**Background**

Hobby photographers want steady aerial pictures from an aircraft that travels in a camera bag. We need a foldable camera quadcopter drone for them: a middle-priced consumer product in which cost matters, but after flight time and picture steadiness.

**Goals**

- Hover for 20 minutes on one battery in still air.
- Weigh no more than 600 g ready to fly, with a top thrust of at least 1.8 times the weight.
- Fold by hand into a bag pocket of 260 x 180 x 95 mm. The propellers may be taken off for packing, without tools.
- Need no more than 5 N at the end of an arm to fold it. The arms must stay open in flight.
- Carry a stabilised 12 MP camera that looks from 20° up to straight down and corrects at least 25° of roll and 10° of pan to each side. It must also carry a clip-on filter of 2 g.
- Keep the camera at least 20 mm above flat ground in every pose while the aircraft stands.
- Sense obstacles ahead, and hold position over the ground without satellites.
- Let the user change the battery without tools.
- Let the footage be read through a USB Type-C plug (overmould 12.35 x 6.5 mm) with the battery out.

**Constraints**

- 60,000 aircraft a year.
- Outdoor use in dry weather, -10 to 40 °C.
- The maker is a moulder of plastic consumer goods who also casts small metal parts. It can neither sinter nor injection-mould steel.

# The design

## What 20 minutes in the air demands

A 164 mm propeller with an estimated thrust coefficient of 0.12 lifts 0.12 x 1.225 x 111.7² x 0.164⁴ = 1.3 N at 6,700 rpm and 2.7 N at 9,500 rpm. Four lift 5.3 N in hover, or 541 g, a little over the 520 g I plan for.

A rotor takes 0.031 N m at 9,500 rpm, so about 0.0154 N m in hover. That is 0.0154 x 702 rad/s = 10.8 W at each shaft and 43 W for four. At an assumed 65% for motors and controllers, plus 10 W for electronics, the aircraft draws 76 W. Three cells hold 28.5 Wh, and 90% of that lasts 20 minutes.

At 600 g the same sum gives about 18 minutes. Endurance, not the weight limit, therefore holds the mass down.

## Getting four arms into the pocket

Open, the aircraft is 281 mm wide over the motor cups, so the arms must fold. All four swing flat about vertical pins, the front pair by 95° and the rear pair by 45°. Without propellers it folds to 233 x 158 x 82 mm.

| Choice | Taken | Alternative | Why it loses |
|---|---|---|---|
| Arm motion | flat, about vertical pins | downward | the rear motors would hang 70 mm below ground level: 152 mm high |
| Hinge heights | 7 mm apart | stacked, so that the front arm passes the rear hinge | the front hinge must rise about 18 mm, which puts its upper lug at 78 mm, above the body's shoulder at 69 mm that should carry it |
| Propeller | 164 mm | 130 mm | hover power rises as 1/diameter: under 17 minutes |
| Battery | three cells | two | 44 g lighter, but about 16 minutes |

The price of low hinges is a folding order: rear arms first, then the front arms, which stop just outside them.

## Keeping an arm open

Thrust loads the hinge in bending, not in its folding direction. At the rear that is 2.7 N x 98.7 mm = 0.27 N m, or about 15 N at each end of the 3 mm pin and 3 MPa on the upper lug.

It is mainly the motor's torque, 0.05 N m at its peak, that tries to fold an arm in flight. Two face cams in the barrel hold against it. Each groove lies 7° past its stop, so the spring presses the arm home. The 1.1 mm ridge rises over 17°, which is 3.7 mm/rad; with 38 N from the spring that gives 0.14 N m, and an estimated 0.09 N m after friction. Letting go should take 0.23 to 0.31 N m, at most 3.2 N at the motor.

About 50 N passes over a groove's edge at each fold. At this volume steel cams would call for sintering or injection moulding, which the maker can't do, so both are zinc die castings, greased, with nickel on the sliding one.

Each arm is a moulded channel. A glued cover closes it to a tube, which stiffens it in twist.

## Torque on every driven axis

| Axis | Needs | Has |
|---|---|---|
| Rotors | 0.0154 N m in hover, 0.031 at top speed | 0.03 rated, 0.05 peak |
| Tilt | filter: 2 g x 14.6 mm = 0.3 mN m | 6 rated, 12 peak |
| Roll | 30 g, 1 mm off balance = 0.3 mN m | 6 rated, 12 peak |
| Pan | about 12 g, 17 mm behind the axis, banked 30° = 1 mN m | 6 rated, 12 peak |

The rotors are driven directly, each shaft in two 683 bearings. Top speed slightly exceeds the rated torque, so it is for seconds only. Hubs screw on against the rotor's turn: the drive tightens them, and a propeller of the wrong hand doesn't fit.

Blades swing on rivets. At 9,500 rpm a 1.8 g blade with its centre 41 mm out pulls with 73 N, and the rivet's 3 mm shoulder takes that at 10 MPa in shear. The nylon eyes are weaker: the hub's 1.7 mm bar bears 14 MPa at the hole, and its bending and fatigue are still to be worked out.

## A steady picture under four rotors

The gimbal runs pan, roll, tilt, with direct-drive motors, since gear play would show in the picture. It hangs on four hollow silicone dampers of about 0.45 N/mm each. With some 42 g on them it bounces at √(1800/0.042)/2π = 33 Hz, under a third of the 112 Hz in hover.

The camera's 1 W passes through a thermal pad into an aluminium housing. Two forward cameras sit 44.6 mm apart on one steel bar; a flow camera and range sensor look down.

## Power, heat and leads

Four motors at 6 A and 1.5 A for the rest make 25.5 A. The pack is rated 30 A, and its 15 C cells give 37.5 A. It drops in from above onto a blade plug. Two hooks hold it, and two spring plungers lift it by 3.5 mm once the tabs are pinched.

The video module's 4 W goes into a finned heat sink. The blower's 14 l/min would warm by about 14 K at free flow; the duct will reduce that flow.

Motor and lamp leads run inside the arms and round the hinge pin's sleeve. The gimbal's leads hang in free loops. The two battery leads lie side by side, so that their fields largely cancel at the compass.

## What 60,000 a year asks of the pieces

| Pieces | Material and process | What it asks of the shape |
|---|---|---|
| Main body | PA6-GF30, moulded with side slides | hinge brackets and air slits open sideways |
| Arms, arm covers, legs, hubs, blades, propeller caps, damper plate | PA6-GF30, moulded | arms open below, legs hollow along their length |
| Top shell, nose bezel, bottom cover, camera front and bezel, cheek caps, tilt pivot | PC-ABS, moulded | shells 1.2 mm thick, about 1° draft |
| Battery case, shell, lid | PC-ABS V0, moulded | flame-retardant round the cells |
| Side covers, foot pads | TPU, moulded | bonded on |
| Button, dampers | silicone, pressed | soft enough to pull through their holes |
| Pan arm, yoke, camera housing, heat sink | aluminium A380, die-cast | draft; bearing and motor seats reamed |
| Hinge cams | zinc, die-cast | drafted keys and grooves |
| Hinge pins; blade rivets | stainless 420; 304, headed | round, with one head |
| Bushes; springs | brass tube, sawn and flanged; coiled spring steel | |
| Vision bar | stainless 304, stamped | flat |
| Two boards | FR4, placed and soldered | |

Cells, battery contacts, motors, bearings, cameras, sensors, radio module, fan, plungers and screws are bought.

## Assembly and repair

Each arm is finished with motor, leg and cover. It slides between its lugs, and the pin is pressed in from below. Plungers, battery plug and motor controller follow, then gimbal, nose, top shell, main board, heat sink and bottom cover; propellers and battery come last.

A thread in the pin's head lets it be drawn. Changing an arm still means opening the body and unsoldering three motor leads, which I accept to save four connectors.

## Check against the brief

- **20 minutes of hover:** to be tested; 20 worked out, with no reserve. If it falls short, the cells must grow.
- **600 g:** 520 g on estimate, to be confirmed by weighing.
- **Thrust 1.8 times the weight:** 2.1 worked out, to be tested. Near 9.9 V only about 1.3 V remains above the motors' induced voltage at top speed, so a nearly empty pack may fall short. The voltage lost in leads and windings must be worked out; if it is more, the motors need a higher KV.
- **Pocket:** met without propellers, which unscrew by hand: 233 x 158 x 82 mm in 260 x 180 x 95. With blades left on along the arms it is about 303 mm long.
- **Folding force 5 N:** 3.2 N estimated, to be tested.
- **Arms stay open:** 0.09 against 0.05 N m, to be tested.
- **Camera range:** met; 22° up to 100° down, roll ±30°, pan ±12°, against 20°, 90°, 25° and 10°. The 12 MP module is fitted; its steadiness is to be tested in flight.
- **2 g filter:** met on torque, 0.3 against 6 mN m. The bezel has only a smooth edge for the clip, so a catch must be drawn or the grip worked out.
- **Camera 20 mm above ground:** met with the arms open, about 24 mm at the worst tilt and roll; not shown when folded, about 21 mm on estimate. Folded, the aircraft leans on a skid under the chin. Ending 15 mm above the level of the feet, the skid would cost 20 mm of the 24 and leave about 4. It therefore ends 2 mm above that level: the lean takes 20 x 2/15 = 3 mm, and about 21 mm remain. That thin margin is to be measured, and the skid lengthened by up to 2 mm if it fails; pictures at 100° down are to be checked for the skid's tip.
- **Obstacles and position hold:** sensors fitted, function to be tested.
- **Battery change without tools:** met; two tabs are pinched by hand.
- **USB readout:** the 13 mm recess takes the 12.35 mm overmould, but only some ports give the module's 0.8 A. On a USB 2.0 port's 0.5 A it is missed, until the module gets a readout mode under 2.5 W. The fan stands still then, so the module's temperature is to be tested.
- **-10 to 40 °C:** to be tested, above all cold cells and a camera standing in still air.
- **60,000 a year:** the processes suit it.
- **Price:** not costed.

Two weak spots stand out. The arms should bend at 50 to 70 Hz, below the rotors' working range, so every start passes through that resonance; this is an estimate to be tested, and the load on arm and hinge there must be worked out first. Folded, the aircraft leans about 1° nose down on its front feet and the skid, and its camera then has only about 1 mm more than the 20 mm it needs.

design.py (build123d, millimetres) builds the pieces and their assembly, and ends with product, the parts list, where each made piece names the folder of its shop programs. Part 1 of 3:

FILE: design.py
"""Foldable camera quadcopter. The nose points to -y, the aircraft's left side to +x."""

import functools
import itertools
import math

from build123d import *


SIDES = (1, -1)
DRAFT, SHUT_OFF = 1.0, 3
SHELL = 1.2
SEAM = 0.2
SCREW, PILOT, CLEAR, BOSS = 1.7, 1.35, 2.0, 3.8  # thread-forming screws and their holes

# Body in plan: four arcs, given at the height of the rim
NOSE_Y, NOSE_CORNER, NOSE_R = -101, (28, -99), 3.5
WAIST = (33, -5)
TAIL_Y, TAIL_CORNER, TAIL_R = 88, (29.5, 86.5), 9
RIM_Z, RIM_BEND_Y, TAIL_RIM_Z = 67, -18, 56
BELLY_SEAM_Z, BELLY_Z, BELLY_INSET, BELLY_LAND = 29, 24, 3.5, 1.2
FLANK_LEAN, WALL = 2, 1.5
SLITS = [[(-16.5, 62), (-18, 57), (-10.5, 42), (-9.3, 42)], [(-38, 60.6), (-33.5, 60.6), (-33.5, 64.4)]]  # corners as y and z
BROW_Z, BROW_LEAN, BROW_LIP = 70.5, 24, 3.2

# Light top, row by row: y, height in the middle, then x and z of the two creases and of the shoulder's edge
CROWN = [
    (-106, 73, (19.5, 72.6), (24, 72.2), (27.6, 69.6)),
    (-90, 77.6, (20.5, 76.6), (25, 75), (28.9, 69.4)),
    (-72, 80.6, (21.5, 79.4), (26.2, 76.6), (30.6, 69)),
    (-45, 82, (22, 80.7), (27.2, 76.6), (32.2, 68.4)),
    (-20, 81.4, (21, 80.1), (27, 74.8), (32.9, 68.3)),
    (0, 80, (20.4, 78.8), (25, 75.6), (33, 66.4)),
    (20, 77.8, (20.4, 76.7), (23.8, 74.4), (32.8, 64.3)),
    (42, 74.8, (20.4, 73.7), (23.4, 71.8), (32.2, 62)),
    (62, 71.4, (20.4, 70.3), (23.2, 68.6), (31.2, 60)),
    (76, 68.4, (20.4, 67.3), (23.1, 65.8), (30.3, 58.5)),
    (84, 65.2, (20.4, 64.1), (23, 62.7), (29.7, 57)),
    (91, 59.5, (20.4, 58.4), (23, 57.2), (29.2, 53)),
]
CROSS_SEAM_Y, LID_HALF, LID_END_Y = -1, 20.1, 85.5

# Nose
EYE_X, EYE_Z, POD_D, POD_FRONT_Y, POD_END_Y = 22.3, 67.7, 11.4, -100.6, -88
BEZEL_TOP_Z, BEZEL_PEAK, BEZEL_END_Y, BEZEL_LOW_Z, BEZEL_LIP_Z = 73.9, (-65, 72.6), -59, 60.4, 65.5
OBLONG_Y, OBLONG_Z, OBLONG = -71.5, 66.6, (16, 4.8)
CHIN_Y, CHIN_Z, CHIN_X, CHIN_START_Y, CHEEK_END = -67.5, 47, 24.5, -50, (-87, 62)
BAY_HALF, BAY_END_Y, ROOF_Z, ROOF_TOP_Z = 15.5, -56.5, 67, 68.4  # gimbal bay
BAR_Y, BAR_T, EAR_T, BAR_SCREW = -95.2, 0.5, 1.1, (16.25, 70.8)  # vision bar

# Inside of the body
DECK_Z, DECK_TOP_Z, DECK_START_Y = 38.5, 39.8, -48
BOARD_T = 1.0
MAIN_Z, MAIN_HALF, MAIN_Y = 33, 21, (-32, 84.4)
SINK_SCREWS = [(s * 17.5, y) for y in (-28, 24) for s in SIDES]
MAIN_SCREWS = [(s * 17.5, 76) for s in SIDES]
ESC_Z, ESC_HALF, ESC_Y = 52, 26.5, (-50, -10)
ESC_SCREWS = [(s * 23, y) for y in (-46.5, -13.5) for s in SIDES]
PHASE_X, PHASE_Y, SUPPLY_PADS = 24.6, [-41.5 + 4.6 * k for k in range(6)], [(s * 3.2, -13.2) for s in SIDES]
LINK_Y = -28.5  # socket of the lead to the motor controller board
SOCKETS = dict(gimbal=(-8.4, -19.5), receiver=(11, -19.5), down=(0, 33), front_lamp=(17, -9), rear_lamp=(17, 13), fan=(2, -28.4), pack=(11.5, 31))
BELLY_SCREWS = [(s * x, y) for x, y in ((25, -40), (25.4, 2), (24.6, 68)) for s in SIDES]
BELLY_SEAT_Z = 28.7
TOWERS, TOWER_Z, TAB_T = [(s * 25.6, -4.4) for s in SIDES], 65, 1.4
ROOF_SCREWS = [(s * 22, -71.5) for s in SIDES]
GNSS_Y, GNSS_Z, GNSS_SIZE = -36, 72, (34, 32)
GNSS_SCREWS = [(s * 14, GNSS_Y + t * 13) for s in SIDES for t in SIDES]
FLOW_Y, FLOW_Z, FLOW_SCREW_X, FLOW_EYES = 48, 29.4, 11, (-4.5, 4.5)
BUTTON_Y, BUTTON_D, USB_WIDTH, USB_TOP_Z, USB_FACE_Y = 68, 10, 9.8, 37.7, 86.2
VIDEO_Y, VIDEO_SIZE, PAD_T, PAD_GAP = -2, (28, 42, 2.6), 1, 0.7
COAX_X = dict(camera=-3, vision=6.5, antenna=11)  # receptacles on the video module's front edge
FAN, FAN_Y, FAN_SCREW_X, FAN_EAR_T = (20, 5), -42, 12.4, 1
DUCT_HALF, DUCT_END_Y, DUCT_WALL, OUTLET_Y = 14, 27, 1, (14, 26)
SKID_HALF, SKID_Y, SKID_Z, SKID_DRAFT = 6, (-58, -50), 2, 8

PACK_HALF, PACK_Y, PACK_TOP_Z = 22.5, (-0.6, 80), 60.5
PACK_PLAY, OVER_TRAVEL, LEAD_IN = 0.35, 0.5, 30  # the pack can be pushed past its seat, so that the hooks snap under their catches
PACK_Z = DECK_TOP_Z + OVER_TRAVEL
CELL, CELL_Y = (41, 69, 6.7), 43.8
LATCH_Y, LATCH_W, LATCH_TIP, LATCH_TOP_Z = 42, (9, 4.8), (24.7, 26.4), 70.6  # a tab's outer edge stands 2 proud of the shoulder, for a fingertip
LATCH_ROOT, LATCH_ROOT_Z, LATCH_PAD = (24, 26), PACK_Z + 3, 5.8
HOOK_Z, HOOK_OUT, CATCH_X, LATCH_SWING = 60, 28.1, 27.2, 4.4
PLUNGER_AT, PLUNGER, PLUNGER_Z, PLUNGER_STROKE, RIM_LUG_Z = (26.6, 32.5), (4, 14, 2), 55.6, 4, 57.9  # PLUNGER: body's diameter and length, pin's diameter
PLUG_Y, PLUG, CONTACTS, CONTACT_PITCH = 4.6, (21, 5.6), 8, 2.5
PLUG_SCREW_X, PLUG_SEAT_Z, PLUG_FLANGE_T, WELL_FLOOR, SOCKET_EAR = 13.5, 37.3, 2, 1, 2

# Folding hinges: axis, underside of the barrel, motor axis, top of the motor cup, travel
FRONT = dict(hinge=(39, -55), foot=41.5, motor=(128, -90), cup=46.5, fold=95)
REAR = dict(hinge=(42.5, 21), foot=34.3, motor=(111, 92), cup=44, fold=45)
BARREL_D, BARREL_H, LUG_R, UPPER_LUG, LOWER_LUG = 12, 14.5, 6.6, 3.8, 3.3
PIN_D, PIN_GRIP, PIN_HEAD, PIN_SEAT_Z, PIN_TOP_Z = 3, 0.03, (5, 1), -2.4, 17.4
PULLER = (1.6, 1.25, 3.4, 5)  # M1.6 in the pin's head: thread, tap drill and their depths
BUSH_D, BUSH_WALL, BUSH_FLARE, BUSH_Z, BUSH_PLAY, BUSH_SLACK = 3.7, 0.3, 4.8, (0.05, 14.3), 0.1, 0.25
TUNNEL_HALF, RIB_R = 5, 8  # wire way and stop rib
WIRE_ROOM, SOCKET_Z, SOCKET_D = 3, 4, 7.5
CAM_D, FIXED_CAM_D, CAM_FACE_Z, CAM_RIDGE, CAM_T, TONGUE = 7.2, 7.35, 12.9, 1.1, 2.2, (3.5, 0.8, 4.8)  # TONGUE: width, height, reach
CAM_TIP, CAM_FLANK, CAM_LEAD = 4, 17, 7  # degrees: half a ridge's tip, its flank, and how far each groove lies past its stop
CAM_LIFT = CAM_RIDGE * CAM_LEAD / CAM_FLANK
SPRING_D, SPRING_WIRE, SPRING_COILS, SPRING_FREE = 7, 1, 2.25, 8.1
SPRING_LENGTH = CAM_FACE_Z - CAM_LIFT - CAM_T - SOCKET_Z

# Arms and legs
BEAM_START, BEAM_HALF, BEAM_TOP_Z, BEAM_LOW_Z, BEAM_CHAMFER = 7, 6, 16.8, -2.2, (1.8, 1.5)
CUP_D, CUP_H, CUP_ROOM_D, CUP_DECK, CUP_TAPER = 25.2, 12.5, 21.4, 1.8, (5, 0.8)
COVER_T, LEG_PLATE, LEG_SCREW, GATE_FLAT = 1.2, 1.3, (1.5, 8.2), 10.3
COVER_LIP, GLUE_GAP = (0.9, 2.8), 0.08
PANEL_LINE, LINE_W, LINE_DEPTH = (-6.5, 0.4, 5), 0.35, 0.2  # from the cup's rim to both ends of the panel, and out to its top
LEG_COLLAR = (1.1, 0.25, 3)  # how far it stands out at the cup and at its step, and its height
CUP_VENT, LEG_VENT = (3.2, 7.9, 44), (2.8, -4, 7.4)  # the motor's cooling air: diameter, then radius and angle, or x and y
LEG_RESTS = (24, 134, -134, -24)  # angles of the ribs that the leg's plate seats on
COVER_SCREWS, LAMP_BACK = (30, 27), 42  # from the hinge, and back from the motor
FRONT_LEG = dict(top=(1.5, 14.5, 9), foot=-7.5)
REAR_LEG = dict(top=(3.5, 10, 8), foot=3.5)
FOOT, FOOT_H, LEG_WALL = (6.8, 6), 1.6, 1.1

# Motors and propellers, from the motor's mounting face
MOTOR_D, BASE_D, BASE_H, BAND_Z, BELL_D, BELL_Z, COLLAR_D, SEAT_Z = 25, 24, 2.4, (2.8, 13), 22.4, 15.2, 10.6, 16.8
STATOR_D, STATOR_Z, AIR_GAP, TUBE_D, SHAFT_D, SHAFT_Z = 20, (4.9, 9.9), 0.3, 8.6, 3, (-0.5, 21.6)
MOTOR_BEARING, BEARING_Z, MOTOR_PCD = (3, 7, 3), (1, 8.4), 15  # 683 bearings, three M2 screws
BAR_Z, HUB_TOP_Z, HUB_HALF, PIVOT_R, NECK_D = 19.6, 21.3, 4.2, 13, 8.6
CAP_D, CAP_TOP_Z = 14.3, 25
CAP_SEAT_Z, SPIGOT_D, INSERT = 23.6, 6.6, (4, 4)
ROOT_T, BLADE_PLAY, BLADE_SWING = 1.8, 0.1, 90
RIVET = dict(head=(5.2, 0.6), shoulder=3, neck=2.15, bore=1.4, roll=(3.4, 0.3))
WASHER = (2.2, 5, 0.3)  # ISO 7089 for M2
# Blade, row by row from its pivot: x, leading and trailing edge, thickness, pitch angle, height, camber in percent.
# Thrust coefficient about 0.12: a rotor lifts 1.35 N at 6700 rpm, and 2.7 N at 9500 rpm, where it takes 0.031 N m.
BLADE = [
    (4.3, 4.2, 4.2, 3.4, 0, -0.1, 0),
    (9.5, 6.4, 7.4, 2.4, 12, 0.3, 3),
    (14.7, 8.4, 10.6, 1.9, 19, 0.8, 4.5),
    (20, 8.9, 11.4, 1.7, 21, 1.2, 4.5),
    (37, 7.3, 9, 1.4, 17, 1.8, 4.5),
    (53, 5.4, 6.4, 1.2, 14, 2.3, 4.5),
    (70, 3.4, 3.5, 1.1, 12, 2.8, 4.5),
]
WIDEST_ROW = 3
TIP_X = 69
EDGE_LAND = 0.8  # the least that fills

# Gimbal, about the point where its three axes meet
GIMBAL = (0, -85, 44)
PAN, ROLL, TILT = (-12, 12), (-30, 30), (-100, 22)
STOP_R, STOP_D, STOP_ANGLE, OVERRUN = 8.4, 2.4, 6.3, 1.5  # tilt stop: the camera's two lugs, half the cheek's rib, degrees past the range
CAMERA_HALF, CAMERA_HIGH, CAMERA_Y = 13.3, 11.2, (-12.6, -8.2, 8.4, 11)
FACE, FACE_T, CREST = (22.4, 20), 2, (6.5, 0.5, 3)  # CREST: half width and height of the raised facet on top, and where it runs out
SENSOR_Y, IDLE_BEARING = 5.2, (7, 14, 3.5)  # sensor board, and the 687 bearing in the right cheek
CAMERA_PAD, PIVOT_D, PIVOT_BORE = (16, 10, 4), 6.35, 4.4  # thermal pad behind the sensor board; the pivot's spigot and bore
CHEEK_D, CHEEK_X, BAND_HALF = 20, (14.6, 19, 21.8), 4.6
CAP_SKIRT, CAP_BORE = 0.8, 17.4
DRIVE_D, DRIVE_H, DRIVE_FLANGE, HUB_D, HUB_FLAT, HUB_Z, HUB_SOCKET = 14, 4.4, (16, 0.6), 5, 1.9, 6.1, 1.2
DRIVE_KEY, SEAT_CHAMFER = (2, 0.6, 7.7), 0.3  # width, depth and reach of the key on a motor's case
HUB_FLOOR, RING_D = 1.1, 17
ROLL_HUB_Y, PAN_HUB_Z, PAN_ARM_Z = 17.4, 23.3, (17.9, 20.1)
PLATE_Z, DAMPER_NECK, DAMPER_BEAD = (72.8, 74), 3.6, (4.8, 0.9)
DAMPER_BALL, DAMPER_SEAT, DAMPER_BORE, DAMPER_WALL = 6.8, (4.4, 1.1), 2.4, 0.5
DAMPERS = [(s * 11.1, y) for y in (-90.3, -66) for s in SIDES]


def lean(height, degrees=DRAFT):
    return abs(height) * math.tan(math.radians(degrees))


def polar(radius, degrees):
    return radius * math.cos(math.radians(degrees)), radius * math.sin(math.radians(degrees))


def rod(a, b, d, d_end=None):
    """A round bar or cone from point a to point b."""
    way = Vector(b) - Vector(a)
    plane = Plane(Vector(a), z_dir=way)
    return Solid.make_cylinder(d / 2, way.length, plane) if d_end in (None, d) else Solid.make_cone(d / 2, d_end / 2, way.length, plane)


def post(x, y, d, tip, root, draft=DRAFT):
    """An upright boss or cored hole, d across at its tip and wider at its root."""
    return rod((x, y, tip), (x, y, root), d, d + 2 * lean(root - tip, draft))


def pilot(x, y, tip, root):
    """The cored hole for a thread-forming screw."""
    return post(x, y, PILOT - 0.06, tip, root, 0.55)


def frame(x0, x1, y0, y1, z, r=0.0):
    """A level rectangle with corners of radius r."""
    (x0, x1), (y0, y1) = sorted((x0, x1)), sorted((y0, y1))
    face = Face(Wire.make_polygon([(x0, y0, z), (x1, y0, z), (x1, y1, z), (x0, y1, z)]))
    return (face.fillet_2d(r, face.vertices()) if r else face).outer_wire()


def rib(x0, x1, y0, y1, tip, root, r=0.0, draft=DRAFT):
    """An upright block, rib or pocket, of these sizes at its tip and wider at its root."""
    (x0, x1), (y0, y1), more = sorted((x0, x1)), sorted((y0, y1)), lean(root - tip, draft)
    return Solid.make_loft([frame(x0, x1, y0, y1, tip, r), frame(x0 - more, x1 + more, y0 - more, y1 + more, root, r and r + more)], True)


def block(x0, x1, y0, y1, z0, z1, r=0.0):
    return Solid.extrude(Face(frame(x0, x1, y0, y1, z0, r)), (0, 0, z1 - z0))


def skin(*outlines):
    """A ruled solid through outlines, each a list of corners."""
    return Solid.make_loft([Wire.make_polygon(corners) for corners in outlines], True)


def across(profile, x0=-70, x1=70):
    """A side profile of (y, z) corners, drawn out along x."""
    return Solid.extrude(Face(Wire.make_polygon([(x0, y, z) for y, z in profile])), (x1 - x0, 0, 0))


def upright(corners, z0, z1):
    return Solid.extrude(Face(Wire.make_polygon([(x, y, z0) for x, y in corners])), (0, 0, z1 - z0))


def beyond(point, normal, inset=0.0):
    """All that lies outside a facet, moved in by inset."""
    way = Vector(normal).normalized()
    return Solid.make_cylinder(300, 150, Plane(Vector(point) - way * inset, z_dir=way))


def both(*shapes):
    """The shapes and their mirror images on the other side."""
    return [*shapes, *(shape.mirror(Plane.YZ) for shape in shapes)]


def inset_corners(corners, inset):
    """A closed, anticlockwise outline moved inward."""
    moved = []
    for a, b, c in zip(corners[-1:] + corners[:-1], corners, corners[1:] + corners[:1]):
        u, v = Vector(a[1] - b[1], b[0] - a[0]).normalized(), Vector(b[1] - c[1], c[0] - b[0]).normalized()
        step = (u + v) * (inset / (1 + u.dot(v)))
        moved.append((b[0] + step.X, b[1] + step.Y))
    return moved


# ---------------------------------------------------------------- the skin, from which shells and covers are cut


def bow(a, b, c):
    """Centre and radius of the arc through three points."""
    arc = Edge.make_three_point_arc(a, b, c)
    return arc.arc_center, arc.radius


SIDE_CENTRE, SIDE_R = bow(NOSE_CORNER, WAIST, TAIL_CORNER)


def flank_x(y, z=RIM_Z):
    return SIDE_CENTRE.X + math.sqrt(SIDE_R**2 - (y - SIDE_CENTRE.Y) ** 2) - lean(RIM_Z - z, FLANK_LEAN)


def rim_z(y):
    return RIM_Z + (TAIL_RIM_Z - RIM_Z) * max(y - RIM_BEND_Y, 0) / (TAIL_Y - RIM_BEND_Y)


def plan(z, inset):
    """The body's outline from above, moved in by inset."""
    corners = [NOSE_CORNER, WAIST, TAIL_CORNER, (0, TAIL_Y)]
    corners += [(-x, y) for x, y in corners[2::-1]] + [(0, NOSE_Y)]
    p = [(x, y, z) for x, y in inset_corners(corners, inset)]
    face = Face(Wire([Edge.make_three_point_arc(p[k], p[k + 1], p[(k + 2) % 8]) for k in range(0, 8, 2)]))
    face = face.fillet_2d(max(TAIL_R - inset, 1), face.vertices().sort_by(Axis.Y)[-2:])
    return face.fillet_2d(max(NOSE_R - inset, 1), face.vertices().sort_by(Axis.Y)[:2]).outer_wire()


@functools.cache
def crown(inset=0.0):
    """The arched back with its two facets a side."""
    sections = []
    for k, (y, high, first, second, edge) in enumerate(CROWN):
        before, after = CROWN[max(k - 1, 0)], CROWN[min(k + 1, len(CROWN) - 1)]
        depth = inset * math.hypot(1, (after[1] - before[1]) / (after[0] - before[0]))
        skirt = (2 * edge[0] - second[0], 2 * edge[1] - second[1])
        half = [(skirt[0], 35), skirt, second, first]
        p = [(x, y, z) for x, z in inset_corners([*half, (0, high), *((-x, z) for x, z in half[::-1])], depth)]
        lines = [Edge.make_line(a, b) for a, b in zip(p[5:] + p[:3], p[6:] + p[:4])]
        sections.append(Wire([Edge.make_three_point_arc(*p[3:6]), *lines]))
    return Solid.make_loft(sections)


def brow(inset=0.0, angle=BROW_LEAN):
    """The cone that leans the top of the nose back."""
    centre, radius = bow(NOSE_CORNER, (0, NOSE_Y), (-NOSE_CORNER[0], NOSE_CORNER[1]))
    low, high = radius - inset + lean(BROW_Z - 45, angle), radius - inset - lean(95 - BROW_Z, angle)
    return rod((0, centre.Y, 45), (0, centre.Y, 95), 2 * low, 2 * high)


@functools.cache
def top(inset=0.0):
    """The outer body of top shell, bezel and battery top."""
    sides = Solid.make_loft([plan(50, inset - lean(RIM_Z - 50)), plan(90, inset + lean(90 - RIM_Z))], True)
    return (crown(inset) & sides & brow(inset)).solid()


def chin_facet(z_lean=None):
    """A point on the facet between chin and flank, and its normal."""
    a, b = Vector(flank_x(CHIN_START_Y, BELLY_SEAM_Z), CHIN_START_Y, BELLY_SEAM_Z), Vector(CHIN_X, CHIN_Y, BELLY_SEAM_Z)
    c = b + Vector(z_lean, 0, 1) if z_lean else Vector(flank_x(CHIN_Y, CHIN_Z) - 0.6, CHIN_Y, CHIN_Z)
    return a, (c - a).cross(b - a)


@functools.cache
def hull(inset=0.0):
    """The dark flanks, which lean in toward the belly."""
    low, high = BELLY_SEAM_Z - bool(inset), 76
    body = Solid.make_loft([plan(low, inset + lean(RIM_Z - low, FLANK_LEAN)), plan(high, inset - lean(high - RIM_Z, FLANK_LEAN))], True)
    return body.cut(*both(beyond(*chin_facet(), inset))).solid()


@functools.cache
def belly(inset=0.0):
    """The outer body of the bottom cover."""
    seam, slope = lean(RIM_Z - BELLY_SEAM_Z, FLANK_LEAN), BELLY_INSET / (BELLY_SEAM_Z - BELLY_LAND - BELLY_Z)
    at = lambda z: seam + slope * (BELLY_SEAM_Z - BELLY_LAND - z) + inset * math.hypot(1, slope)
    low, knee, high = BELLY_Z + inset, BELLY_SEAM_Z - BELLY_LAND + 0.4 * inset, BELLY_SEAM_Z + bool(inset) - 0.1
    body = Solid.make_loft([plan(low, at(low)), plan(knee, at(knee)), plan(high, at(knee) - lean(high - knee, FLANK_LEAN))], True)
    return body.cut(beyond((0, CHIN_Y, BELLY_SEAM_Z), (0, -1, -slope), inset), *both(beyond(*chin_facet(slope), inset))).solid()


@functools.cache
def bay(grow=0.0, wider=0.0):
    """The room of the gimbal under the nose, open to the front and below."""
    def outline(z):
        more = grow + lean(ROOF_Z - z)
        side = lambda y: (flank_x(y) - 2.6 + more + wider, y)
        half = [side(-104), (side(CHIN_Y)[0], CHIN_Y + more), (BAY_HALF + more, CHIN_Y + more), (BAY_HALF + more, BAY_END_Y + more)]
        return [(x, y, z) for x, y in half + [(-x, y) for x, y in half[::-1]]]
    return skin(outline(20), outline(ROOF_Z + (ROOF_TOP_Z - ROOF_Z) * grow / WALL))


def over_rim(lift=0.0):
    return across([(-140, RIM_Z + lift), (RIM_BEND_Y, RIM_Z + lift), (130, rim_z(130) + lift), (130, 120), (-140, 120)])


def bezel_low_z(y):
    return BEZEL_LIP_Z + (BEZEL_LOW_Z - BEZEL_LIP_Z) * (y - NOSE_Y) / (BEZEL_END_Y - NOSE_Y)


def bezel_zone(grow=0.0):
    """What the bezel takes, seen from the side."""
    y = NOSE_Y - 40
    high = BEZEL_TOP_Z + (BEZEL_TOP_Z - BEZEL_PEAK[1]) * (NOSE_Y - y) / (BEZEL_PEAK[0] - NOSE_Y)
    corners = [(y, bezel_low_z(y)), (BEZEL_END_Y, BEZEL_LOW_Z), (BEZEL_END_Y, RIM_Z), BEZEL_PEAK, (y, high)]
    return across(inset_corners(corners, -grow))


def pack_zone(grow=0.0):
    """What the battery's top takes, seen from above."""
    half = [(LID_HALF + 0.3, CROSS_SEAM_Y), (WAIST[0] + 5, RIM_BEND_Y - 7), (WAIST[0] + 5, 110)]
    return [(x, y) for x, y in inset_corners(half + [(-x, y) for x, y in half[::-1]], -grow)]


def tapered(corners, z0, z1, draft):
    """An upright prism whose outline moves inward by this angle on the way from z0 to z1; it holds at the rim's height."""
    at = lambda z: [(x, y, z) for x, y in inset_corners(corners, (z - RIM_Z) * math.tan(math.radians(draft)))]
    return skin(at(z0), at(z1))


# ---------------------------------------------------------------- body


def lug_outline(z, fairing):
    """A hinge lug from above, about its pin; the front ones run out aft in a fairing."""
    front, aft = polar(LUG_R, -87), polar(LUG_R, 80 if fairing else 87)
    back = [(-3.72, 8.3), (-4.25, 11.5), (-6, 15.5), (-13, 17)] if fairing else [(-13, LUG_R + 0.7)]
    corners = [(x, y, z) for x, y in (aft, *back, (-13, -LUG_R - 0.7), front)]
    return Wire([Edge.make_three_point_arc(corners[-1], (LUG_R, 0, z), corners[0]), *(Edge.make_line(a, b) for a, b in zip(corners, corners[1:]))])


def tunnel(arm):
    """The gap between two lugs and the wire way behind it, about the pin and the barrel's foot."""
    def section(x, front, aft):
        slope = x * math.tan(math.radians(0.6))
        return [(x, front, -0.08 - slope), (x, aft, -0.08 - slope), (x, aft, BARREL_H + SEAM + slope), (x, front, BARREL_H + SEAM + slope)]
    stop_x = -math.sqrt(RIB_R**2 - TUNNEL_HALF**2)
    half = lambda x: TUNNEL_HALF + (x - stop_x) * math.tan(math.radians(DRAFT))
    start, side = (-6.7, (-20, 0)) if arm is FRONT else (-5.1, (0, 20))
    return [skin(section(-15, -half(-15), half(-15)), section(-3, -half(-3), half(-3))), skin(section(-3.9, -20, 20), section(9, -20, 20)), skin(section(start, *side), section(-3, *side))]


def bracket(arm):
    """Two lugs on a short neck."""
    high = BARREL_H + SEAM + UPPER_LUG
    with BuildPart() as part:
        extrude(Face(lug_outline(-LOWER_LUG, False)), LOWER_LUG + high + 1, (0, 0, 1))
        if arm is FRONT:
            extrude(Face(lug_outline(-LOWER_LUG, True)), LOWER_LUG + high + 1, (0, 0, 1))
            add(skin(*([(x, LUG_R + 0.5 - lean(x + 13), -lean(x + 13)), (x, 20, -lean(x + 13)), (x, 20, BARREL_H + lean(x + 13)), (x, LUG_R + 0.5 - lean(x + 13), BARREL_H + lean(x + 13))] for x in (-13.5, 0))), mode=Mode.SUBTRACT)
            add(beyond((0, 0, 0.2 - LOWER_LUG), (lean(1), 0, -1)), mode=Mode.SUBTRACT)
        else:
            add(post(0, 0, 8.4, -LOWER_LUG - 3.2, -LOWER_LUG + 0.2, 3))
        add(beyond((0, 0, high), (lean(1, 1.5), 0, 1)), mode=Mode.SUBTRACT)
        chamfer([e for e in part.faces().sort_by(Axis.Z)[-1].edges() if e.center().X > -12], 0.5)
        if arm is REAR:  # the upper lug sweeps up into the flank
            add(skin(*([(x, s * (half + out), z) for s, out, z in ((-1, 0.9, high - 0.6), (1, 0.9, high - 0.6), (1, 0, high + rise), (-1, 0, high + rise))]
                       for x, half, rise in ((-3.5, 5.5, -0.1), (-7.5, 5.9, 0.55), (-10, 6.1, 1.3), (-13, 6.3, 2.7)))))
    return part.part


def hinge_bores():
    """Seat of the pin's head, its holes in both lugs, and the groove for the fixed cam's tongue, whose mouth is flared."""
    def section(x, flare=0.0):
        half, roof = TONGUE[0] / 2 + 0.05 + x * 0.01 + flare, BARREL_H + SEAM + TONGUE[1] + x * 0.01 + flare / 2
        return [(x, -half, BARREL_H), (x, half, BARREL_H), (x, half, roof), (x, -half, roof)]
    groove = skin(section(-TONGUE[2] - 0.15), section(TONGUE[2] - 0.2), section(8, 1.3))
    return [post(0, 0, PIN_HEAD[0] + 0.3, PIN_SEAT_Z, -8), rod((0, 0, -3), (0, 0, PIN_TOP_Z + 0.1), PIN_D - PIN_GRIP), groove]


def at_hinge(arm, shapes):
    return both(*(shape.moved(Location((*arm["hinge"], arm["foot"]))) for shape in shapes))


def flank_slits():
    """The air slits through the flank."""
    return [skin([(29, y, z) for y, z in inset_corners(corners, 0.1)], [(35, y, z) for y, z in corners]) for corners in SLITS]


def catch_room():
    """The room under a battery catch, which is cored from the belly."""
    def section(z):
        more = lean(HOOK_Z + 0.1 - z, SHUT_OFF)
        return frame(CATCH_X - 1 - more, HOOK_OUT + PACK_PLAY + 0.25 + lean(HOOK_Z - z), LATCH_Y - 3.9 - more, LATCH_Y + 3.9 + more, z)
    return Solid.make_loft([section(HOOK_Z + 0.1), section(DECK_Z - 1)], True)


def lead_in(point, way):
    """All that lies over a ramp which leads the battery down past this point; way is its level direction toward the battery."""
    return beyond(point, Vector(*way, lean(1, LEAD_IN)))


def cable_gap():
    """The opening under the deck's front edge, through which the leads from nose and front arms reach the main board."""
    return rib(-24, 24, DECK_START_Y - 2, DECK_START_Y + 1, DECK_Z, BELLY_SEAM_Z - 1, draft=SHUT_OFF)


def belly_room():
    seam = lean(RIM_Z - BELLY_SEAM_Z, FLANK_LEAN) + WALL - 0.2
    room = Solid.make_loft([plan(BELLY_SEAM_Z - 1, seam), plan(DECK_Z, seam + lean(DECK_Z - BELLY_SEAM_Z + 1))], True)
    return room.cut(beyond((0, DECK_START_Y, DECK_Z), (0, -1, lean(1)))).solid()


def deck_windows():
    """Ways for air, wires and the battery plug through the deck."""
    rear_y = REAR["hinge"][1]
    return [
        *both(rib(24.6, 29.2, rear_y - 16, rear_y - 7.6, DECK_Z - 1, DECK_TOP_Z + 1, 1)),
        rib(-9.5, 9.5, -20, -4.6, DECK_Z - 1, DECK_TOP_Z + 1, 2),
        rib(-12, 12, -42, -25, DECK_Z - 1, DECK_TOP_Z + 1, 2),
        rib(-PLUG[0] / 2 - 0.05, PLUG[0] / 2 + 0.05, PLUG_Y - PLUG[1] / 2 - 0.05, PLUG_Y + PLUG[1] / 2 + 0.05, PLUG_SEAT_Z - 1, DECK_TOP_Z + 1, draft=0.5),
        *(rib(-13, 13, y, y + 22, DECK_Z - 1, DECK_TOP_Z + 1, 3) for y in (16, 46)),
    ]


def tower_room(x, y):
    return post(x, y, 2.9, TOWER_Z - 7, DECK_Z - 1)


def plunger_room():
    """The free length under a plunger's seat, which is cored from the belly."""
    return post(*PLUNGER_AT, PLUNGER[0] + 0.2, PLUNGER_Z - 5, DECK_Z - 1, 0.6)


@functools.cache
def upper_room():
    """The inside of the body above its deck; ahead of the deck it runs right through."""
    deck = across([(DECK_START_Y - 1.5, 20), (DECK_START_Y - 1.2, DECK_TOP_Z), (110, DECK_TOP_Z), (110, 20)])
    return hull(WALL).cut(bay(WALL, 4), deck).solid()


def make_main_body():
    screw_x, screw_z = BAR_SCREW
    ear_y = BAR_Y + BAR_T
    with BuildPart() as body:
        add(hull())
        add(over_rim().cut(bay(WALL, 4)), mode=Mode.SUBTRACT)
        add(across([(-110, ROOF_TOP_Z), (0, ROOF_TOP_Z), (0, 80), (-110, 80)]), mode=Mode.SUBTRACT)
        add(across([(-110, 20), (CHIN_Y - 0.3, 20), (CHIN_Y - 0.3, CHIN_Z), CHEEK_END, (CHEEK_END[0], ROOF_Z - 0.5), (-110, ROOF_Z - 0.5)]), mode=Mode.SUBTRACT)
        # seat of the bezel, and the roof's tongue between the vision cameras
        add(bezel_zone(0.15).cut(Solid.make_loft([plan(50, 1.35 - lean(RIM_Z - 50)), plan(90, 1.35 + lean(90 - RIM_Z))], True)), mode=Mode.SUBTRACT)
        add(bezel_zone(0.15).cut(bay(WALL, 4)), mode=Mode.SUBTRACT)
        add([block(-40, 40, -110, ear_y, 60, 75), *both(block(screw_x + 2.2, 40, -110, CHEEK_END[0], 60, 75))], mode=Mode.SUBTRACT)
        # shallow recess in the flank, round the rear bracket
        recess = skin([(28, -5, 39), (28, 42, 39), (28, 42, 54.5), (28, -5, 60)], [(35, -9, 37), (35, 46, 37), (35, 46, 56), (35, -9, 62.4)])
        add([r.cut(hull(0.45)) for r in both(recess)], mode=Mode.SUBTRACT)
        # and the fine line in which its upper edge runs on toward the front
        add([line.cut(hull(LINE_DEPTH)) for line in both(across([(-6, 61.1), (-6, 61.6), (-25, 65.3), (-25, 64.8)], 28, 35))], mode=Mode.SUBTRACT)
        for arm in (FRONT, REAR):
            add(at_hinge(arm, [bracket(arm)]))
        add([upper_room(), belly_room(), bay(), cable_gap()], mode=Mode.SUBTRACT)
        for arm in (FRONT, REAR):
            add(at_hinge(arm, tunnel(arm) + hinge_bores()), mode=Mode.SUBTRACT)
        add(both(*flank_slits()), mode=Mode.SUBTRACT)
        # battery bay: front wall, guides with their ramps, and catches
        guide = PACK_HALF + PACK_PLAY
        add(rib(-TOWERS[0][0], TOWERS[0][0], PACK_Y[0] - 1.3, PACK_Y[0] - 0.05, 57, DECK_TOP_Z - 0.1))
        add(both(*(rib(guide, guide + 1.1, y0, y1, 48, DECK_TOP_Z - 0.1).cut(lead_in((guide, 0, 47.5), (-1, 0))) for y0, y1 in ((PACK_Y[0] - 1, 32), (54, 76)))))
        add(both(*(rib(guide + 0.25, 26.8, y - 0.5, y + 0.5, 59, DECK_TOP_Z - 0.1).cut(lead_in((guide + 0.2, 0, 54), (-1, 0))) for y in (1.5, 56))))
        add(both(rib(11, 12.1, PACK_Y[1] + 0.5, TAIL_Y, 55, DECK_TOP_Z - 0.1).cut(lead_in((0, PACK_Y[1] + 0.4, 49.5), (0, -1))) & hull(0.5)))
        catch = rib(CATCH_X, 34, LATCH_Y - 3, LATCH_Y + 3, HOOK_Z + 3, DECK_TOP_Z - 0.1).cut(lead_in((CATCH_X, 0, HOOK_Z + 1.2), (-1, 0)))
        add(both(catch & hull(0.9) & crown(SHELL + OVER_TRAVEL + 0.1)))
        add(both(catch_room()), mode=Mode.SUBTRACT)
        # a gusset behind each hinge bracket, so that the flank doesn't spring with the arm
        y = REAR["hinge"][1] - LUG_R
        add(both(rib(guide + 0.25, 34, y - 0.2, y + 0.8, 53, DECK_TOP_Z - 0.1).cut(lead_in((guide + 0.2, 0, 50), (-1, 0))) & hull(0.9)))
        y = FRONT["hinge"][1] - LUG_R
        add(both(rib(BAY_HALF + 1.2, 34, y - 0.8, y + 0.2, 61, BELLY_SEAM_Z, draft=0.5) & hull(0.9)))
        # bosses of the two spring plungers, and the sunk seats of the plug's screws
        x, y = PLUNGER_AT
        add(both(post(x, y, PLUNGER[0] + 2.2, PLUNGER_Z, DECK_TOP_Z - 0.1), rib(x, 34, y - 2, y + 2, PLUNGER_Z, DECK_TOP_Z - 0.1) & hull(0.9)))
        add(both(plunger_room(), post(x, y, PLUNGER[0] - 0.04, PLUNGER_Z + 1, DECK_TOP_Z, 0), rod((x, y, PLUNGER_Z - 0.3), (x, y, PLUNGER_Z + 0.1), PLUNGER[0] - 0.1, PLUNGER[0] + 0.4)), mode=Mode.SUBTRACT)
        add(both(post(PLUG_SCREW_X, PLUG_Y, 5.6, PLUG_SEAT_Z, DECK_Z + 0.1)))
        add(both(post(PLUG_SCREW_X, PLUG_Y, 3.6, PLUG_SEAT_Z + WELL_FLOOR, DECK_TOP_Z + 1), post(PLUG_SCREW_X, PLUG_Y, 1.8, DECK_Z, PLUG_SEAT_Z - 1, 0)), mode=Mode.SUBTRACT)
        add(deck_windows(), mode=Mode.SUBTRACT)
        # bosses for boards, bottom cover and top shell
        add([post(x, y, BOSS, ESC_Z, DECK_TOP_Z - 0.1) for x, y in ESC_SCREWS])
        add([post(x, y, BOSS, MAIN_Z + BOARD_T, DECK_Z + 0.1) for x, y in SINK_SCREWS + MAIN_SCREWS])
        add([post(x, y, BOSS, BELLY_SEAT_Z, DECK_Z + 0.1) for x, y in BELLY_SCREWS])
        add([post(x, y, 5.2, TOWER_Z, DECK_TOP_Z - 0.1) for x, y in TOWERS])
        add([tower_room(x, y) for x, y in TOWERS] + [pilot(x, y, TOWER_Z - 5.6, TOWER_Z + 1) for x, y in TOWERS], mode=Mode.SUBTRACT)
        add([pilot(x, y, ESC_Z - 5.8, ESC_Z + 1) for x, y in ESC_SCREWS], mode=Mode.SUBTRACT)
        add([pilot(x, y, DECK_TOP_Z + 0.2, MAIN_Z) for x, y in SINK_SCREWS + MAIN_SCREWS], mode=Mode.SUBTRACT)
        add([pilot(x, y, BELLY_SEAT_Z + 5.8, BELLY_SEAT_Z - 1) for x, y in BELLY_SCREWS], mode=Mode.SUBTRACT)
        add([post(x, y, CLEAR, 72, 66, 0) for x, y in ROOF_SCREWS], mode=Mode.SUBTRACT)
        # roof of the gimbal bay: a slot, open to the front, for the pan motor and the gimbal's leads; damper holes, ears for the bezel's screws
        add([rib(-7.6, 7.6, -100, GIMBAL[1] + 6.5, ROOF_TOP_Z + 1, ROOF_Z - 1, 4), rib(-5, 5, GIMBAL[1], BAY_END_Y - 0.3, ROOF_TOP_Z + 1, ROOF_Z - 1, 1.5)], mode=Mode.SUBTRACT)
        add([post(x, y, DAMPER_NECK, ROOF_Z - 1, ROOF_TOP_Z + 1, 0) for x, y in DAMPERS], mode=Mode.SUBTRACT)
        add(both(rib(screw_x - 2.1, screw_x + 2.1, ear_y + 0.08, ear_y + EAR_T, screw_z + 1.9, ROOF_TOP_Z - 0.1)))
        add(both(rib(screw_x - 0.9, screw_x + 0.9, ear_y - 1, ear_y + 2, screw_z - 0.95, screw_z + 3)), mode=Mode.SUBTRACT)
        # notch for the USB Type-C receptacle, and a recess for the plug's 12.35 x 6.5 overmould
        add(rib(-6.5, 6.5, USB_FACE_Y, TAIL_Y + 2, USB_TOP_Z + 1.5, BELLY_SEAM_Z - 1, draft=0.6), mode=Mode.SUBTRACT)
        add(rib(-USB_WIDTH / 2, USB_WIDTH / 2, MAIN_Y[1] - 2, TAIL_Y + 2, USB_TOP_Z, BELLY_SEAM_Z - 1), mode=Mode.SUBTRACT)
    return body.part


def hung_post(x, y, low):
    """A screw boss that hangs from the inside of the top shell."""
    return post(x, y, BOSS, low, 90) & crown(SHELL / 2)


def at_tab(shape):
    """Places a shape on each tower, its x square to the slanting seam of the battery."""
    (x0, y0), (x1, y1) = pack_zone()[:2]
    return both(shape.moved(Location(TOWERS[0], math.degrees(math.atan2(x1 - x0, y0 - y1)))))


def make_top_shell():
    bosses = [(*at, ROOF_TOP_Z, 8.6) for at in ROOF_SCREWS] + [(*at, GNSS_Z + BOARD_T, 6.8) for at in GNSS_SCREWS]
    pack = tapered(pack_zone(SEAM / 2), 55, 90, -DRAFT)
    with BuildPart() as shell:
        add(top() & over_rim(0.1) & brow(BROW_LIP + SEAM, -DRAFT))
        add([top(SHELL), bezel_zone(SEAM), pack], mode=Mode.SUBTRACT)
        # two tabs under the battery's wings, which are screwed down from above
        add([(tab & crown(SHELL / 2)).cut(pack & block(-40, 40, -30, 10, TOWER_Z + TAB_T, 90)) for tab in at_tab(rib(-3.5, 2.3, -2.6, 2.6, TOWER_Z, 85, 1.3, 0.6))])
        add([post(x, y, CLEAR, TOWER_Z - 1, TOWER_Z + TAB_T + 0.1, 0) for x, y in TOWERS], mode=Mode.SUBTRACT)
        # ribs that locate it inside the body's rim
        for y in (-50, -26):
            x = flank_x(y) - WALL - 0.3
            add(both(rib(x - 2.6, x, y - 0.4, y + 0.4, RIM_Z - 1.8, 85) & crown(SHELL / 2)))
        # bosses for the roof of the gimbal bay and for the receiver, cored up to the wall
        add([hung_post(x, y, z) for x, y, z, _ in bosses])
        add([pilot(x, y, z + deep, z - 1) & crown(SHELL) for x, y, z, deep in bosses], mode=Mode.SUBTRACT)
    return shell.part


def oblong(x0, x1, grow=0.0, draft=DRAFT):
    """The oblong in the bezel's side, from x0 out to x1."""
    def outline(x, more):
        long, high = OBLONG[0] / 2 + more, OBLONG[1] / 2 + more
        return Plane((x, OBLONG_Y, OBLONG_Z), (0, 1, 0), (1, 0, 0)) * frame(-long, long, -high, high, 0, high - 0.6)
    return Solid.make_loft([outline(x0, grow), outline(x1, grow + lean(x1 - x0, draft))], True)


def pod_blend(start=NOSE_Y - 1, end=BAR_Y, grow=0.0):
    """The sweep of the bezel's lower edge down into a pod, seen from the front."""
    corners = [(9, BEZEL_LIP_Z + 0.1), (13.5, BEZEL_LIP_Z - 0.5), (17, BEZEL_LIP_Z - 1.7), (EYE_X - 2.4, EYE_Z - 4.9), (EYE_X - 2.4, EYE_Z), (9, EYE_Z)]
    return skin(*([(x, y, z) for x, z in inset_corners(corners, -grow - lean(y - NOSE_Y, SHUT_OFF))] for y in (start, end)))


def make_nose_bezel():
    screw_x, screw_z = BAR_SCREW
    eye = lambda y: (EYE_X, y, EYE_Z)
    with BuildPart() as bezel:
        add(top() & bezel_zone().fuse(block(-30, 30, NOSE_Y - 5, POD_END_Y, BEZEL_TOP_Z - 1, 85).cut(brow(BROW_LIP, -DRAFT))))
        add(both(pod_blend() & top()))
        add(top(SHELL), mode=Mode.SUBTRACT)
        # a pod round each vision camera, open toward the bar
        pod = rod(eye(POD_FRONT_Y), eye(POD_END_Y), POD_D - 0.3, POD_D + 0.1)
        opening = skin(*([(x, y, z) for x, z in ((10, low), (EYE_X, low), (EYE_X, EYE_Z - 0.5), (35, EYE_Z - 0.5), (35, 80), (10, 80))] for y, low in ((BAR_Y, EYE_Z - 2.6), (POD_END_Y + 1, EYE_Z - 2.9))))
        add(both(pod.cut(opening, pod_blend(BAR_Y, POD_END_Y + 1, 0.05)).cut(block(10, 35, NOSE_Y, BAR_Y + 1, EYE_Z, 80) & top(SHELL / 2)), rod(eye(POD_FRONT_Y + 0.5), eye(BAR_Y), POD_D - 0.4, POD_D - 0.6)))
        add(both(block(EYE_X + 3, 31, BAR_Y - 2, POD_END_Y, 60, EYE_Z - 0.5) & top(SHELL / 2) & bezel_zone()))
        add(both(rod((screw_x, BAR_Y, screw_z), (screw_x, NOSE_Y, screw_z), BOSS, BOSS + 0.2) & top(SHELL / 2)))
        add(both(rod(eye(BAR_Y), eye(POD_END_Y + 1), 8.9, 9.2), rod(eye(BAR_Y + 0.1), eye(POD_FRONT_Y + 1.5), 6.3, 6.15), rod(eye(POD_FRONT_Y + 1.6), eye(POD_FRONT_Y - 0.5), 7.8, 9.4)), mode=Mode.SUBTRACT)
        add(both(rod((screw_x, BAR_Y + 1, screw_z), (screw_x, BAR_Y - 3.9, screw_z), PILOT), oblong(26, 33)), mode=Mode.SUBTRACT)
    return bezel.part


def make_side_cover(side):
    """The sunken oblong on each side of the nose."""
    with BuildPart() as cover:
        add(oblong(26, 33, -0.04) & top(0.35))
        add(top(SHELL + 0.1), mode=Mode.SUBTRACT)
        if side < 0:
            mirror(about=Plane.YZ, mode=Mode.REPLACE)
    return cover.part


def skid(wall=0.0):
    """The foot under the chin, on which the folded aircraft rests with its camera clear of the table."""
    inset = wall - lean(wall, SKID_DRAFT)
    foot = rib(inset - SKID_HALF, SKID_HALF - inset, SKID_Y[0] + inset, SKID_Y[1] - inset, SKID_Z + wall, BELLY_Z + 2 * wall + 0.1, 3 - inset, SKID_DRAFT)
    return foot.fillet(1.6 - wall, foot.faces().sort_by(Axis.Z)[0].edges())


def make_bottom_cover():
    floor = BELLY_Z + SHELL
    with BuildPart() as cover:
        add([belly(), skid()])
        add([belly(SHELL), skid(SHELL)], mode=Mode.SUBTRACT)
        add([post(x, y, 5.8, BELLY_SEAT_Z, BELLY_Z) & belly(SHELL / 2) for x, y in BELLY_SCREWS])
        add([post(x, y, 3.7, BELLY_SEAT_Z - 1.3, BELLY_Z - 1) for x, y in BELLY_SCREWS], mode=Mode.SUBTRACT)
        add([post(x, y, CLEAR, BELLY_SEAM_Z + 1, BELLY_Z, 0) for x, y in BELLY_SCREWS], mode=Mode.SUBTRACT)
        for y in (-24, 44):
            x = flank_x(y, BELLY_SEAM_Z) - WALL - 0.15
            add(both(rib(x - 2.4, x, y - 0.5, y + 0.5, BELLY_SEAM_Z + 1.5, BELLY_Z) & belly(SHELL / 2).fuse(block(-40, 40, -60, 80, BELLY_SEAM_Z, 40))))
        add(rib(0.2 - USB_WIDTH / 2, USB_WIDTH / 2 - 0.2, USB_FACE_Y - 1.4, USB_FACE_Y - 0.3, MAIN_Z - 0.2, BELLY_SEAM_Z - 1.3))
        # a fence leads the fan's air along the whole length of the fins, and out by the slots at their far end
        start, high, outer = FAN_Y + FAN[0] / 2 + 0.1, SINK_TOP_Z - SINK_T - 0.2, DUCT_HALF + DUCT_WALL
        duct = rib(-DUCT_HALF, DUCT_HALF, start + DUCT_WALL, DUCT_END_Y, high + 0.1, floor - 0.2, draft=-DRAFT), rib(0.8 - FAN[0] / 2, FAN[0] / 2 - 0.8, start - 1, start + 2, floor - 0.2, high + 0.1)
        add(rib(-outer, outer, start, DUCT_END_Y + DUCT_WALL, high, floor - 0.1).cut(*duct))
        add([rib(x - 1.2, x + 1.2, *OUTLET_Y, floor + 0.1, BELLY_Z - 1, 1, 3) for x in range(-10, 11, 4)], mode=Mode.SUBTRACT)
        bosses = [(s * x, y, z) for x, y, z in ((FLOW_SCREW_X, FLOW_Y, FLOW_Z), (FAN_SCREW_X, FAN_Y, floor + FAN[1] - FAN_EAR_T)) for s in SIDES]
        add([post(x, y, BOSS, z, floor - 0.1) for x, y, z in bosses])
        add([pilot(x, y, z - 4.5, z + 1) for x, y, z in bosses], mode=Mode.SUBTRACT)
        add([post(x, FLOW_Y, 6.2, floor + 0.1, BELLY_Z - 1, 15) for x in FLOW_EYES], mode=Mode.SUBTRACT)
        add([post(0, BUTTON_Y, BUTTON_D, floor + 1, BELLY_Z - 1, 0), post(0, BUTTON_Y, BUTTON_D + 1.3, BELLY_Z + 0.4, BELLY_Z - 1, 5)], mode=Mode.SUBTRACT)
    return cover.part


def make_power_button():
    """A soft button on a thin diaphragm, buttoned into the cover like a grommet; its stout stem ends 0.2 under the main board's switch."""
    r, high = BUTTON_D / 2, MAIN_Z - BELLY_Z - 2.2
    with BuildPart() as button:
        with BuildSketch(Plane.XZ):
            Polygon((0, 0), (r + 0.2, 0), (r + 0.55, 0.4), (r, 0.4), (r, SHELL), (r + 1.5, SHELL), (r + 1.5, SHELL + 0.8), (r - 0.9, SHELL + 0.8), (r - 1, 0.7), (2.1, 0.7), (1.7, high), (0, high), align=None)
        revolve()
    return button.part


# ---------------------------------------------------------------- battery


def lid_zone(grow=0.0):
    return tapered(inset_corners([(-LID_HALF, CROSS_SEAM_Y - 5), (LID_HALF, CROSS_SEAM_Y - 5), (LID_HALF, LID_END_Y), (-LID_HALF, LID_END_Y)], -grow), 50, 90, -DRAFT if grow else DRAFT)


def pack_wall(inset, tip, root, z):
    """The battery case's outline, as it is at height z."""
    more = lean(z - PACK_Z) - inset
    return rib(-PACK_HALF - more, PACK_HALF + more, PACK_Y[0] + 0.6 - more, PACK_Y[1] + more, tip, root, max(1.6 - inset, 0.5))

def latch_pocket():
    """The notch in the shoulder and the room behind a latch's tab; the skirt stays closed behind it."""
    low, high = PACK_TOP_Z - 0.5, 76
    more, half = lean(high - low, SHUT_OFF), LATCH_W[1] / 2 + 0.3
    return Solid.make_loft([frame(PACK_HALF + 0.33, LATCH_TIP[1] + 0.15, LATCH_Y - half, LATCH_Y + half, low), frame(PACK_HALF - 0.85, LATCH_TIP[1] + 0.15 + more, LATCH_Y - half - more, LATCH_Y + half + more, high)], True)


def make_battery_shell():
    """The shoulders and tail of the light top, which come away with the battery."""
    with BuildPart() as shell:
        add(top() & over_rim(OVER_TRAVEL + 0.1) & tapered(pack_zone(-SEAM / 2), 50, 90, DRAFT))
        add(top(SHELL), mode=Mode.SUBTRACT)
        # ledge for the lid, stiffer wings, and the skirt that is bonded to the case, with the tabs that locate it
        add(both(rib(PACK_HALF - 1, 36, -30, 8, 55, 85, draft=0.5).cut(crown(2.2)) & top(0.6) & over_rim(OVER_TRAVEL + 0.1) & tapered(pack_zone(-SEAM / 2), 50, 90, DRAFT)))
        tab_x = PACK_HALF + lean(PACK_TOP_Z - PACK_Z) + 0.1
        for y, (x, low) in itertools.product((14, 62), ((PACK_HALF - 0.5, PACK_TOP_Z + 0.05), (tab_x, PACK_TOP_Z - 1.5))):
            add(both(rib(x, tab_x + 1.6, y - 0.5, y + 0.5, low, 85, draft=0.5) & top(0.6)))
        add(rib(-PACK_HALF, PACK_HALF, PACK_Y[0] + 0.4, TAIL_Y + 1, 55, 85, draft=0.5).cut(crown(2.3)) & top(0.6))
        add((pack_wall(0, PACK_TOP_Z, 85, PACK_TOP_Z) & crown(0.7)).cut(pack_wall(SHELL + 0.45, 85, PACK_TOP_Z - 1, PACK_TOP_Z)))
        add([lid_zone(0.3).cut(crown(SHELL)), rib(-17.5, 17.5, 4, 77, 55, 85, 3)], mode=Mode.SUBTRACT)
        add(both(rib(PACK_HALF - 0.85, PACK_HALF - 0.4, LATCH_Y - 4, LATCH_Y + 4, PACK_TOP_Z, 76, draft=4) & crown(SHELL + 0.3)))
        add(both(latch_pocket()), mode=Mode.SUBTRACT)
        # fine step along the shoulder, from the notch to the front seam and down beside it
        step = upright([(23.2, -1.5), (30.6, -11.6), (30.9, -11.2), (23.7, -1.3), (23.9, LATCH_Y), (23.4, LATCH_Y)], 60, 85).cut(crown(0.25))
        add(both(step), mode=Mode.SUBTRACT)
    return shell.part


def make_battery_lid():
    with BuildPart() as lid:
        add(crown() & lid_zone() & block(-30, 30, CROSS_SEAM_Y + 0.2, 100, 50, 90))
        add(crown(SHELL), mode=Mode.SUBTRACT)
    return lid.part


def latch_profile():
    """A latch arm from the front: up its outer face, over the hook and the tab, and down its inner face."""
    (inner, outer), knee = LATCH_TIP, HOOK_Z - 3.1
    swell = LATCH_ROOT[1] + lean(knee - LATCH_ROOT_Z, SHUT_OFF)
    return [(LATCH_ROOT[1], LATCH_ROOT_Z), (swell, knee), (HOOK_OUT, HOOK_Z - 0.6), (HOOK_OUT, HOOK_Z), (outer + 0.2, HOOK_Z), (outer, LATCH_TOP_Z - 0.3), (outer - 0.3, LATCH_TOP_Z), (inner, LATCH_TOP_Z),
            (LATCH_ROOT[0], LATCH_ROOT_Z + 0.6), (LATCH_ROOT[0] - 0.1, LATCH_ROOT_Z + 0.2), (LATCH_ROOT[0] - 0.4, LATCH_ROOT_Z)]


def socket_room(grow, z0, z1, ear=0.0):
    return rib(-PLUG[0] / 2 - grow - ear, PLUG[0] / 2 + grow + ear, PLUG_Y - PLUG[1] / 2 - grow, PLUG_Y + PLUG[1] / 2 + grow, z1, z0, draft=0.5)


def make_battery_case():
    """A closed tub with a springy latch arm outside each wall but for the arms' tabs."""
    floor, top_x = PACK_Z + SHELL, PACK_HALF + lean(PACK_TOP_Z - PACK_Z)
    half = lambda z: (LATCH_W[0] + (LATCH_W[1] - LATCH_W[0]) * (z - LATCH_ROOT_Z) / (LATCH_TOP_Z - LATCH_ROOT_Z)) / 2
    pad = lambda z, x: frame(PACK_HALF - 1, x, LATCH_Y - LATCH_PAD - lean(z - PACK_Z, SHUT_OFF), LATCH_Y + LATCH_PAD + lean(z - PACK_Z, SHUT_OFF), z)
    with BuildPart() as case:
        add(pack_wall(0, PACK_Z, PACK_TOP_Z, PACK_Z))
        chamfer(case.edges().group_by(Axis.Z)[0], 0.8)
        # each arm tapers from a stiff block, so that it bends along its length
        add(both(Solid.make_loft([pad(PACK_Z, LATCH_ROOT[1] - lean(LATCH_ROOT_Z - PACK_Z, SHUT_OFF)), pad(LATCH_ROOT_Z, LATCH_ROOT[1])], True)))
        add(both(Solid.make_loft([pad(LATCH_ROOT_Z, top_x + 0.2), pad(PACK_TOP_Z, top_x + 0.02)], True)))
        add(both(skin(*([(x, LATCH_Y + s * half(z), z) for x, z in latch_profile()] for s in SIDES))))
        # lugs for the spring plungers
        add(both(rib(PACK_HALF - 1, PLUNGER_AT[0] + 1.7, PLUNGER_AT[1] - 2.2, PLUNGER_AT[1] + 2.2, RIM_LUG_Z, PACK_TOP_Z)))
        add(pack_wall(SHELL, floor, PACK_TOP_Z + 1, floor), mode=Mode.SUBTRACT)
        # the socket comes from below, and the plug presses its ears against this shoulder
        add(socket_room(SHELL, floor - 0.1, floor + SHELL, SOCKET_EAR))
        add([socket_room(0.05, PACK_Z - 1, floor, SOCKET_EAR), socket_room(0.05, PACK_Z - 1, floor + 2)], mode=Mode.SUBTRACT)
    return case.part


def make_plunger_body():
    """Bought, with its spring inside; z is 0 under its collar."""
    r, pin = PLUNGER[0] / 2, PLUNGER[2] / 2 + 0.03
    return turned([(0, -PLUNGER[1]), (r - 0.3, -PLUNGER[1]), (r, 0.3 - PLUNGER[1]), (r, 0), (r + 0.5, 0), (r + 0.5, 0.6), (pin, 0.6), (pin, -7.2), (0, -7.2)])


def make_plunger_pin():
    """z is 0 at its tip."""
    r = PLUNGER[2] / 2
    return turned([(0, -9), (r, -9), (r, -0.4), (r - 0.4, 0), (0, 0)])


# ---------------------------------------------------------------- arms, about the hinge pin and the barrel's foot, with x toward the motor


def reach(arm):
    return math.dist(arm["hinge"], arm["motor"])


def sweep_angle(arm):
    return math.degrees(math.atan2(arm["motor"][1] - arm["hinge"][1], arm["motor"][0] - arm["hinge"][0]))


def cup_z(arm):
    return arm["cup"] - arm["foot"]


def beam_z(arm, x):
    """Underside and top of the beam, which tapers and falls toward the cup."""
    part = (x - BEAM_START) / (reach(arm) - CUP_D / 2 - BEAM_START)
    return BEAM_LOW_Z + (cup_z(arm) - CUP_H + 0.6 - BEAM_LOW_Z) * part, BEAM_TOP_Z + (cup_z(arm) - 0.6 - BEAM_TOP_Z) * part


def beam(arm, wall=0.0):
    """The beam with its chamfered top and the flare into the cup; with wall, the channel inside it."""
    def section(x, half, tilt=0.0):
        low, high = beam_z(arm, x)
        upper, (wide, deep) = half - lean(high - low), BEAM_CHAMFER
        corners = [(half, low - 3 * wall), (upper, high - deep), (upper - wide, high)]
        return [(x + lean(z - low + 9, tilt) - lean(9, tilt), y, z) for y, z in inset_corners(corners + [(-y, z) for y, z in corners[::-1]], wall)]
    end = reach(arm) - CUP_D / 2
    return skin(section(BEAM_START + wall, BEAM_HALF, 0.6), section(end - 6, BEAM_HALF - 0.2), section(end - 1, BEAM_HALF + 0.5), section(end + 3.6 + wall, BEAM_HALF + 2, -0.6))


def cover_screws(arm):
    """Where the arm cover is screwed: x, and the height at which it meets its boss."""
    return [(x, beam_z(arm, x)[0] + 2.8) for x in (COVER_SCREWS[0], reach(arm) - COVER_SCREWS[1])]


def key_angle(arm):
    """The sliding cam's keys lie midway between its two grooves."""
    return -sweep_angle(arm) - arm["fold"] / 2


def cup_room(arm):
    return post(reach(arm), 0, CUP_ROOM_D, cup_z(arm) - CUP_DECK, cup_z(arm) - CUP_H - 1)


def barrel_room(arm):
    """The wire way in the barrel's foot: round the pin's sleeve, out to the body and on into the beam."""
    toward = 180 - sweep_angle(arm)
    fan = lambda z: [(x, y, z) for x, y in inset_corners([(0, 0), *(polar(9, toward + 14 - k * (arm["fold"] + 22) / 3) for k in (3, 2, 1, 0))], lean(z + 1))]
    room = post(0, 0, BARREL_D - 2.2, WIRE_ROOM, -1).fuse(skin(fan(-1), fan(WIRE_ROOM)), rib(0, BEAM_START + 2, -3.4, 3.4, WIRE_ROOM, -5), rib(5.7, BEAM_START + 2, -3, 3, BARREL_H - 1.5, 0))
    return room.cut(post(0, 0, BUSH_D + 1.6, BUSH_Z[0] + BUSH_WALL, WIRE_ROOM + 1))
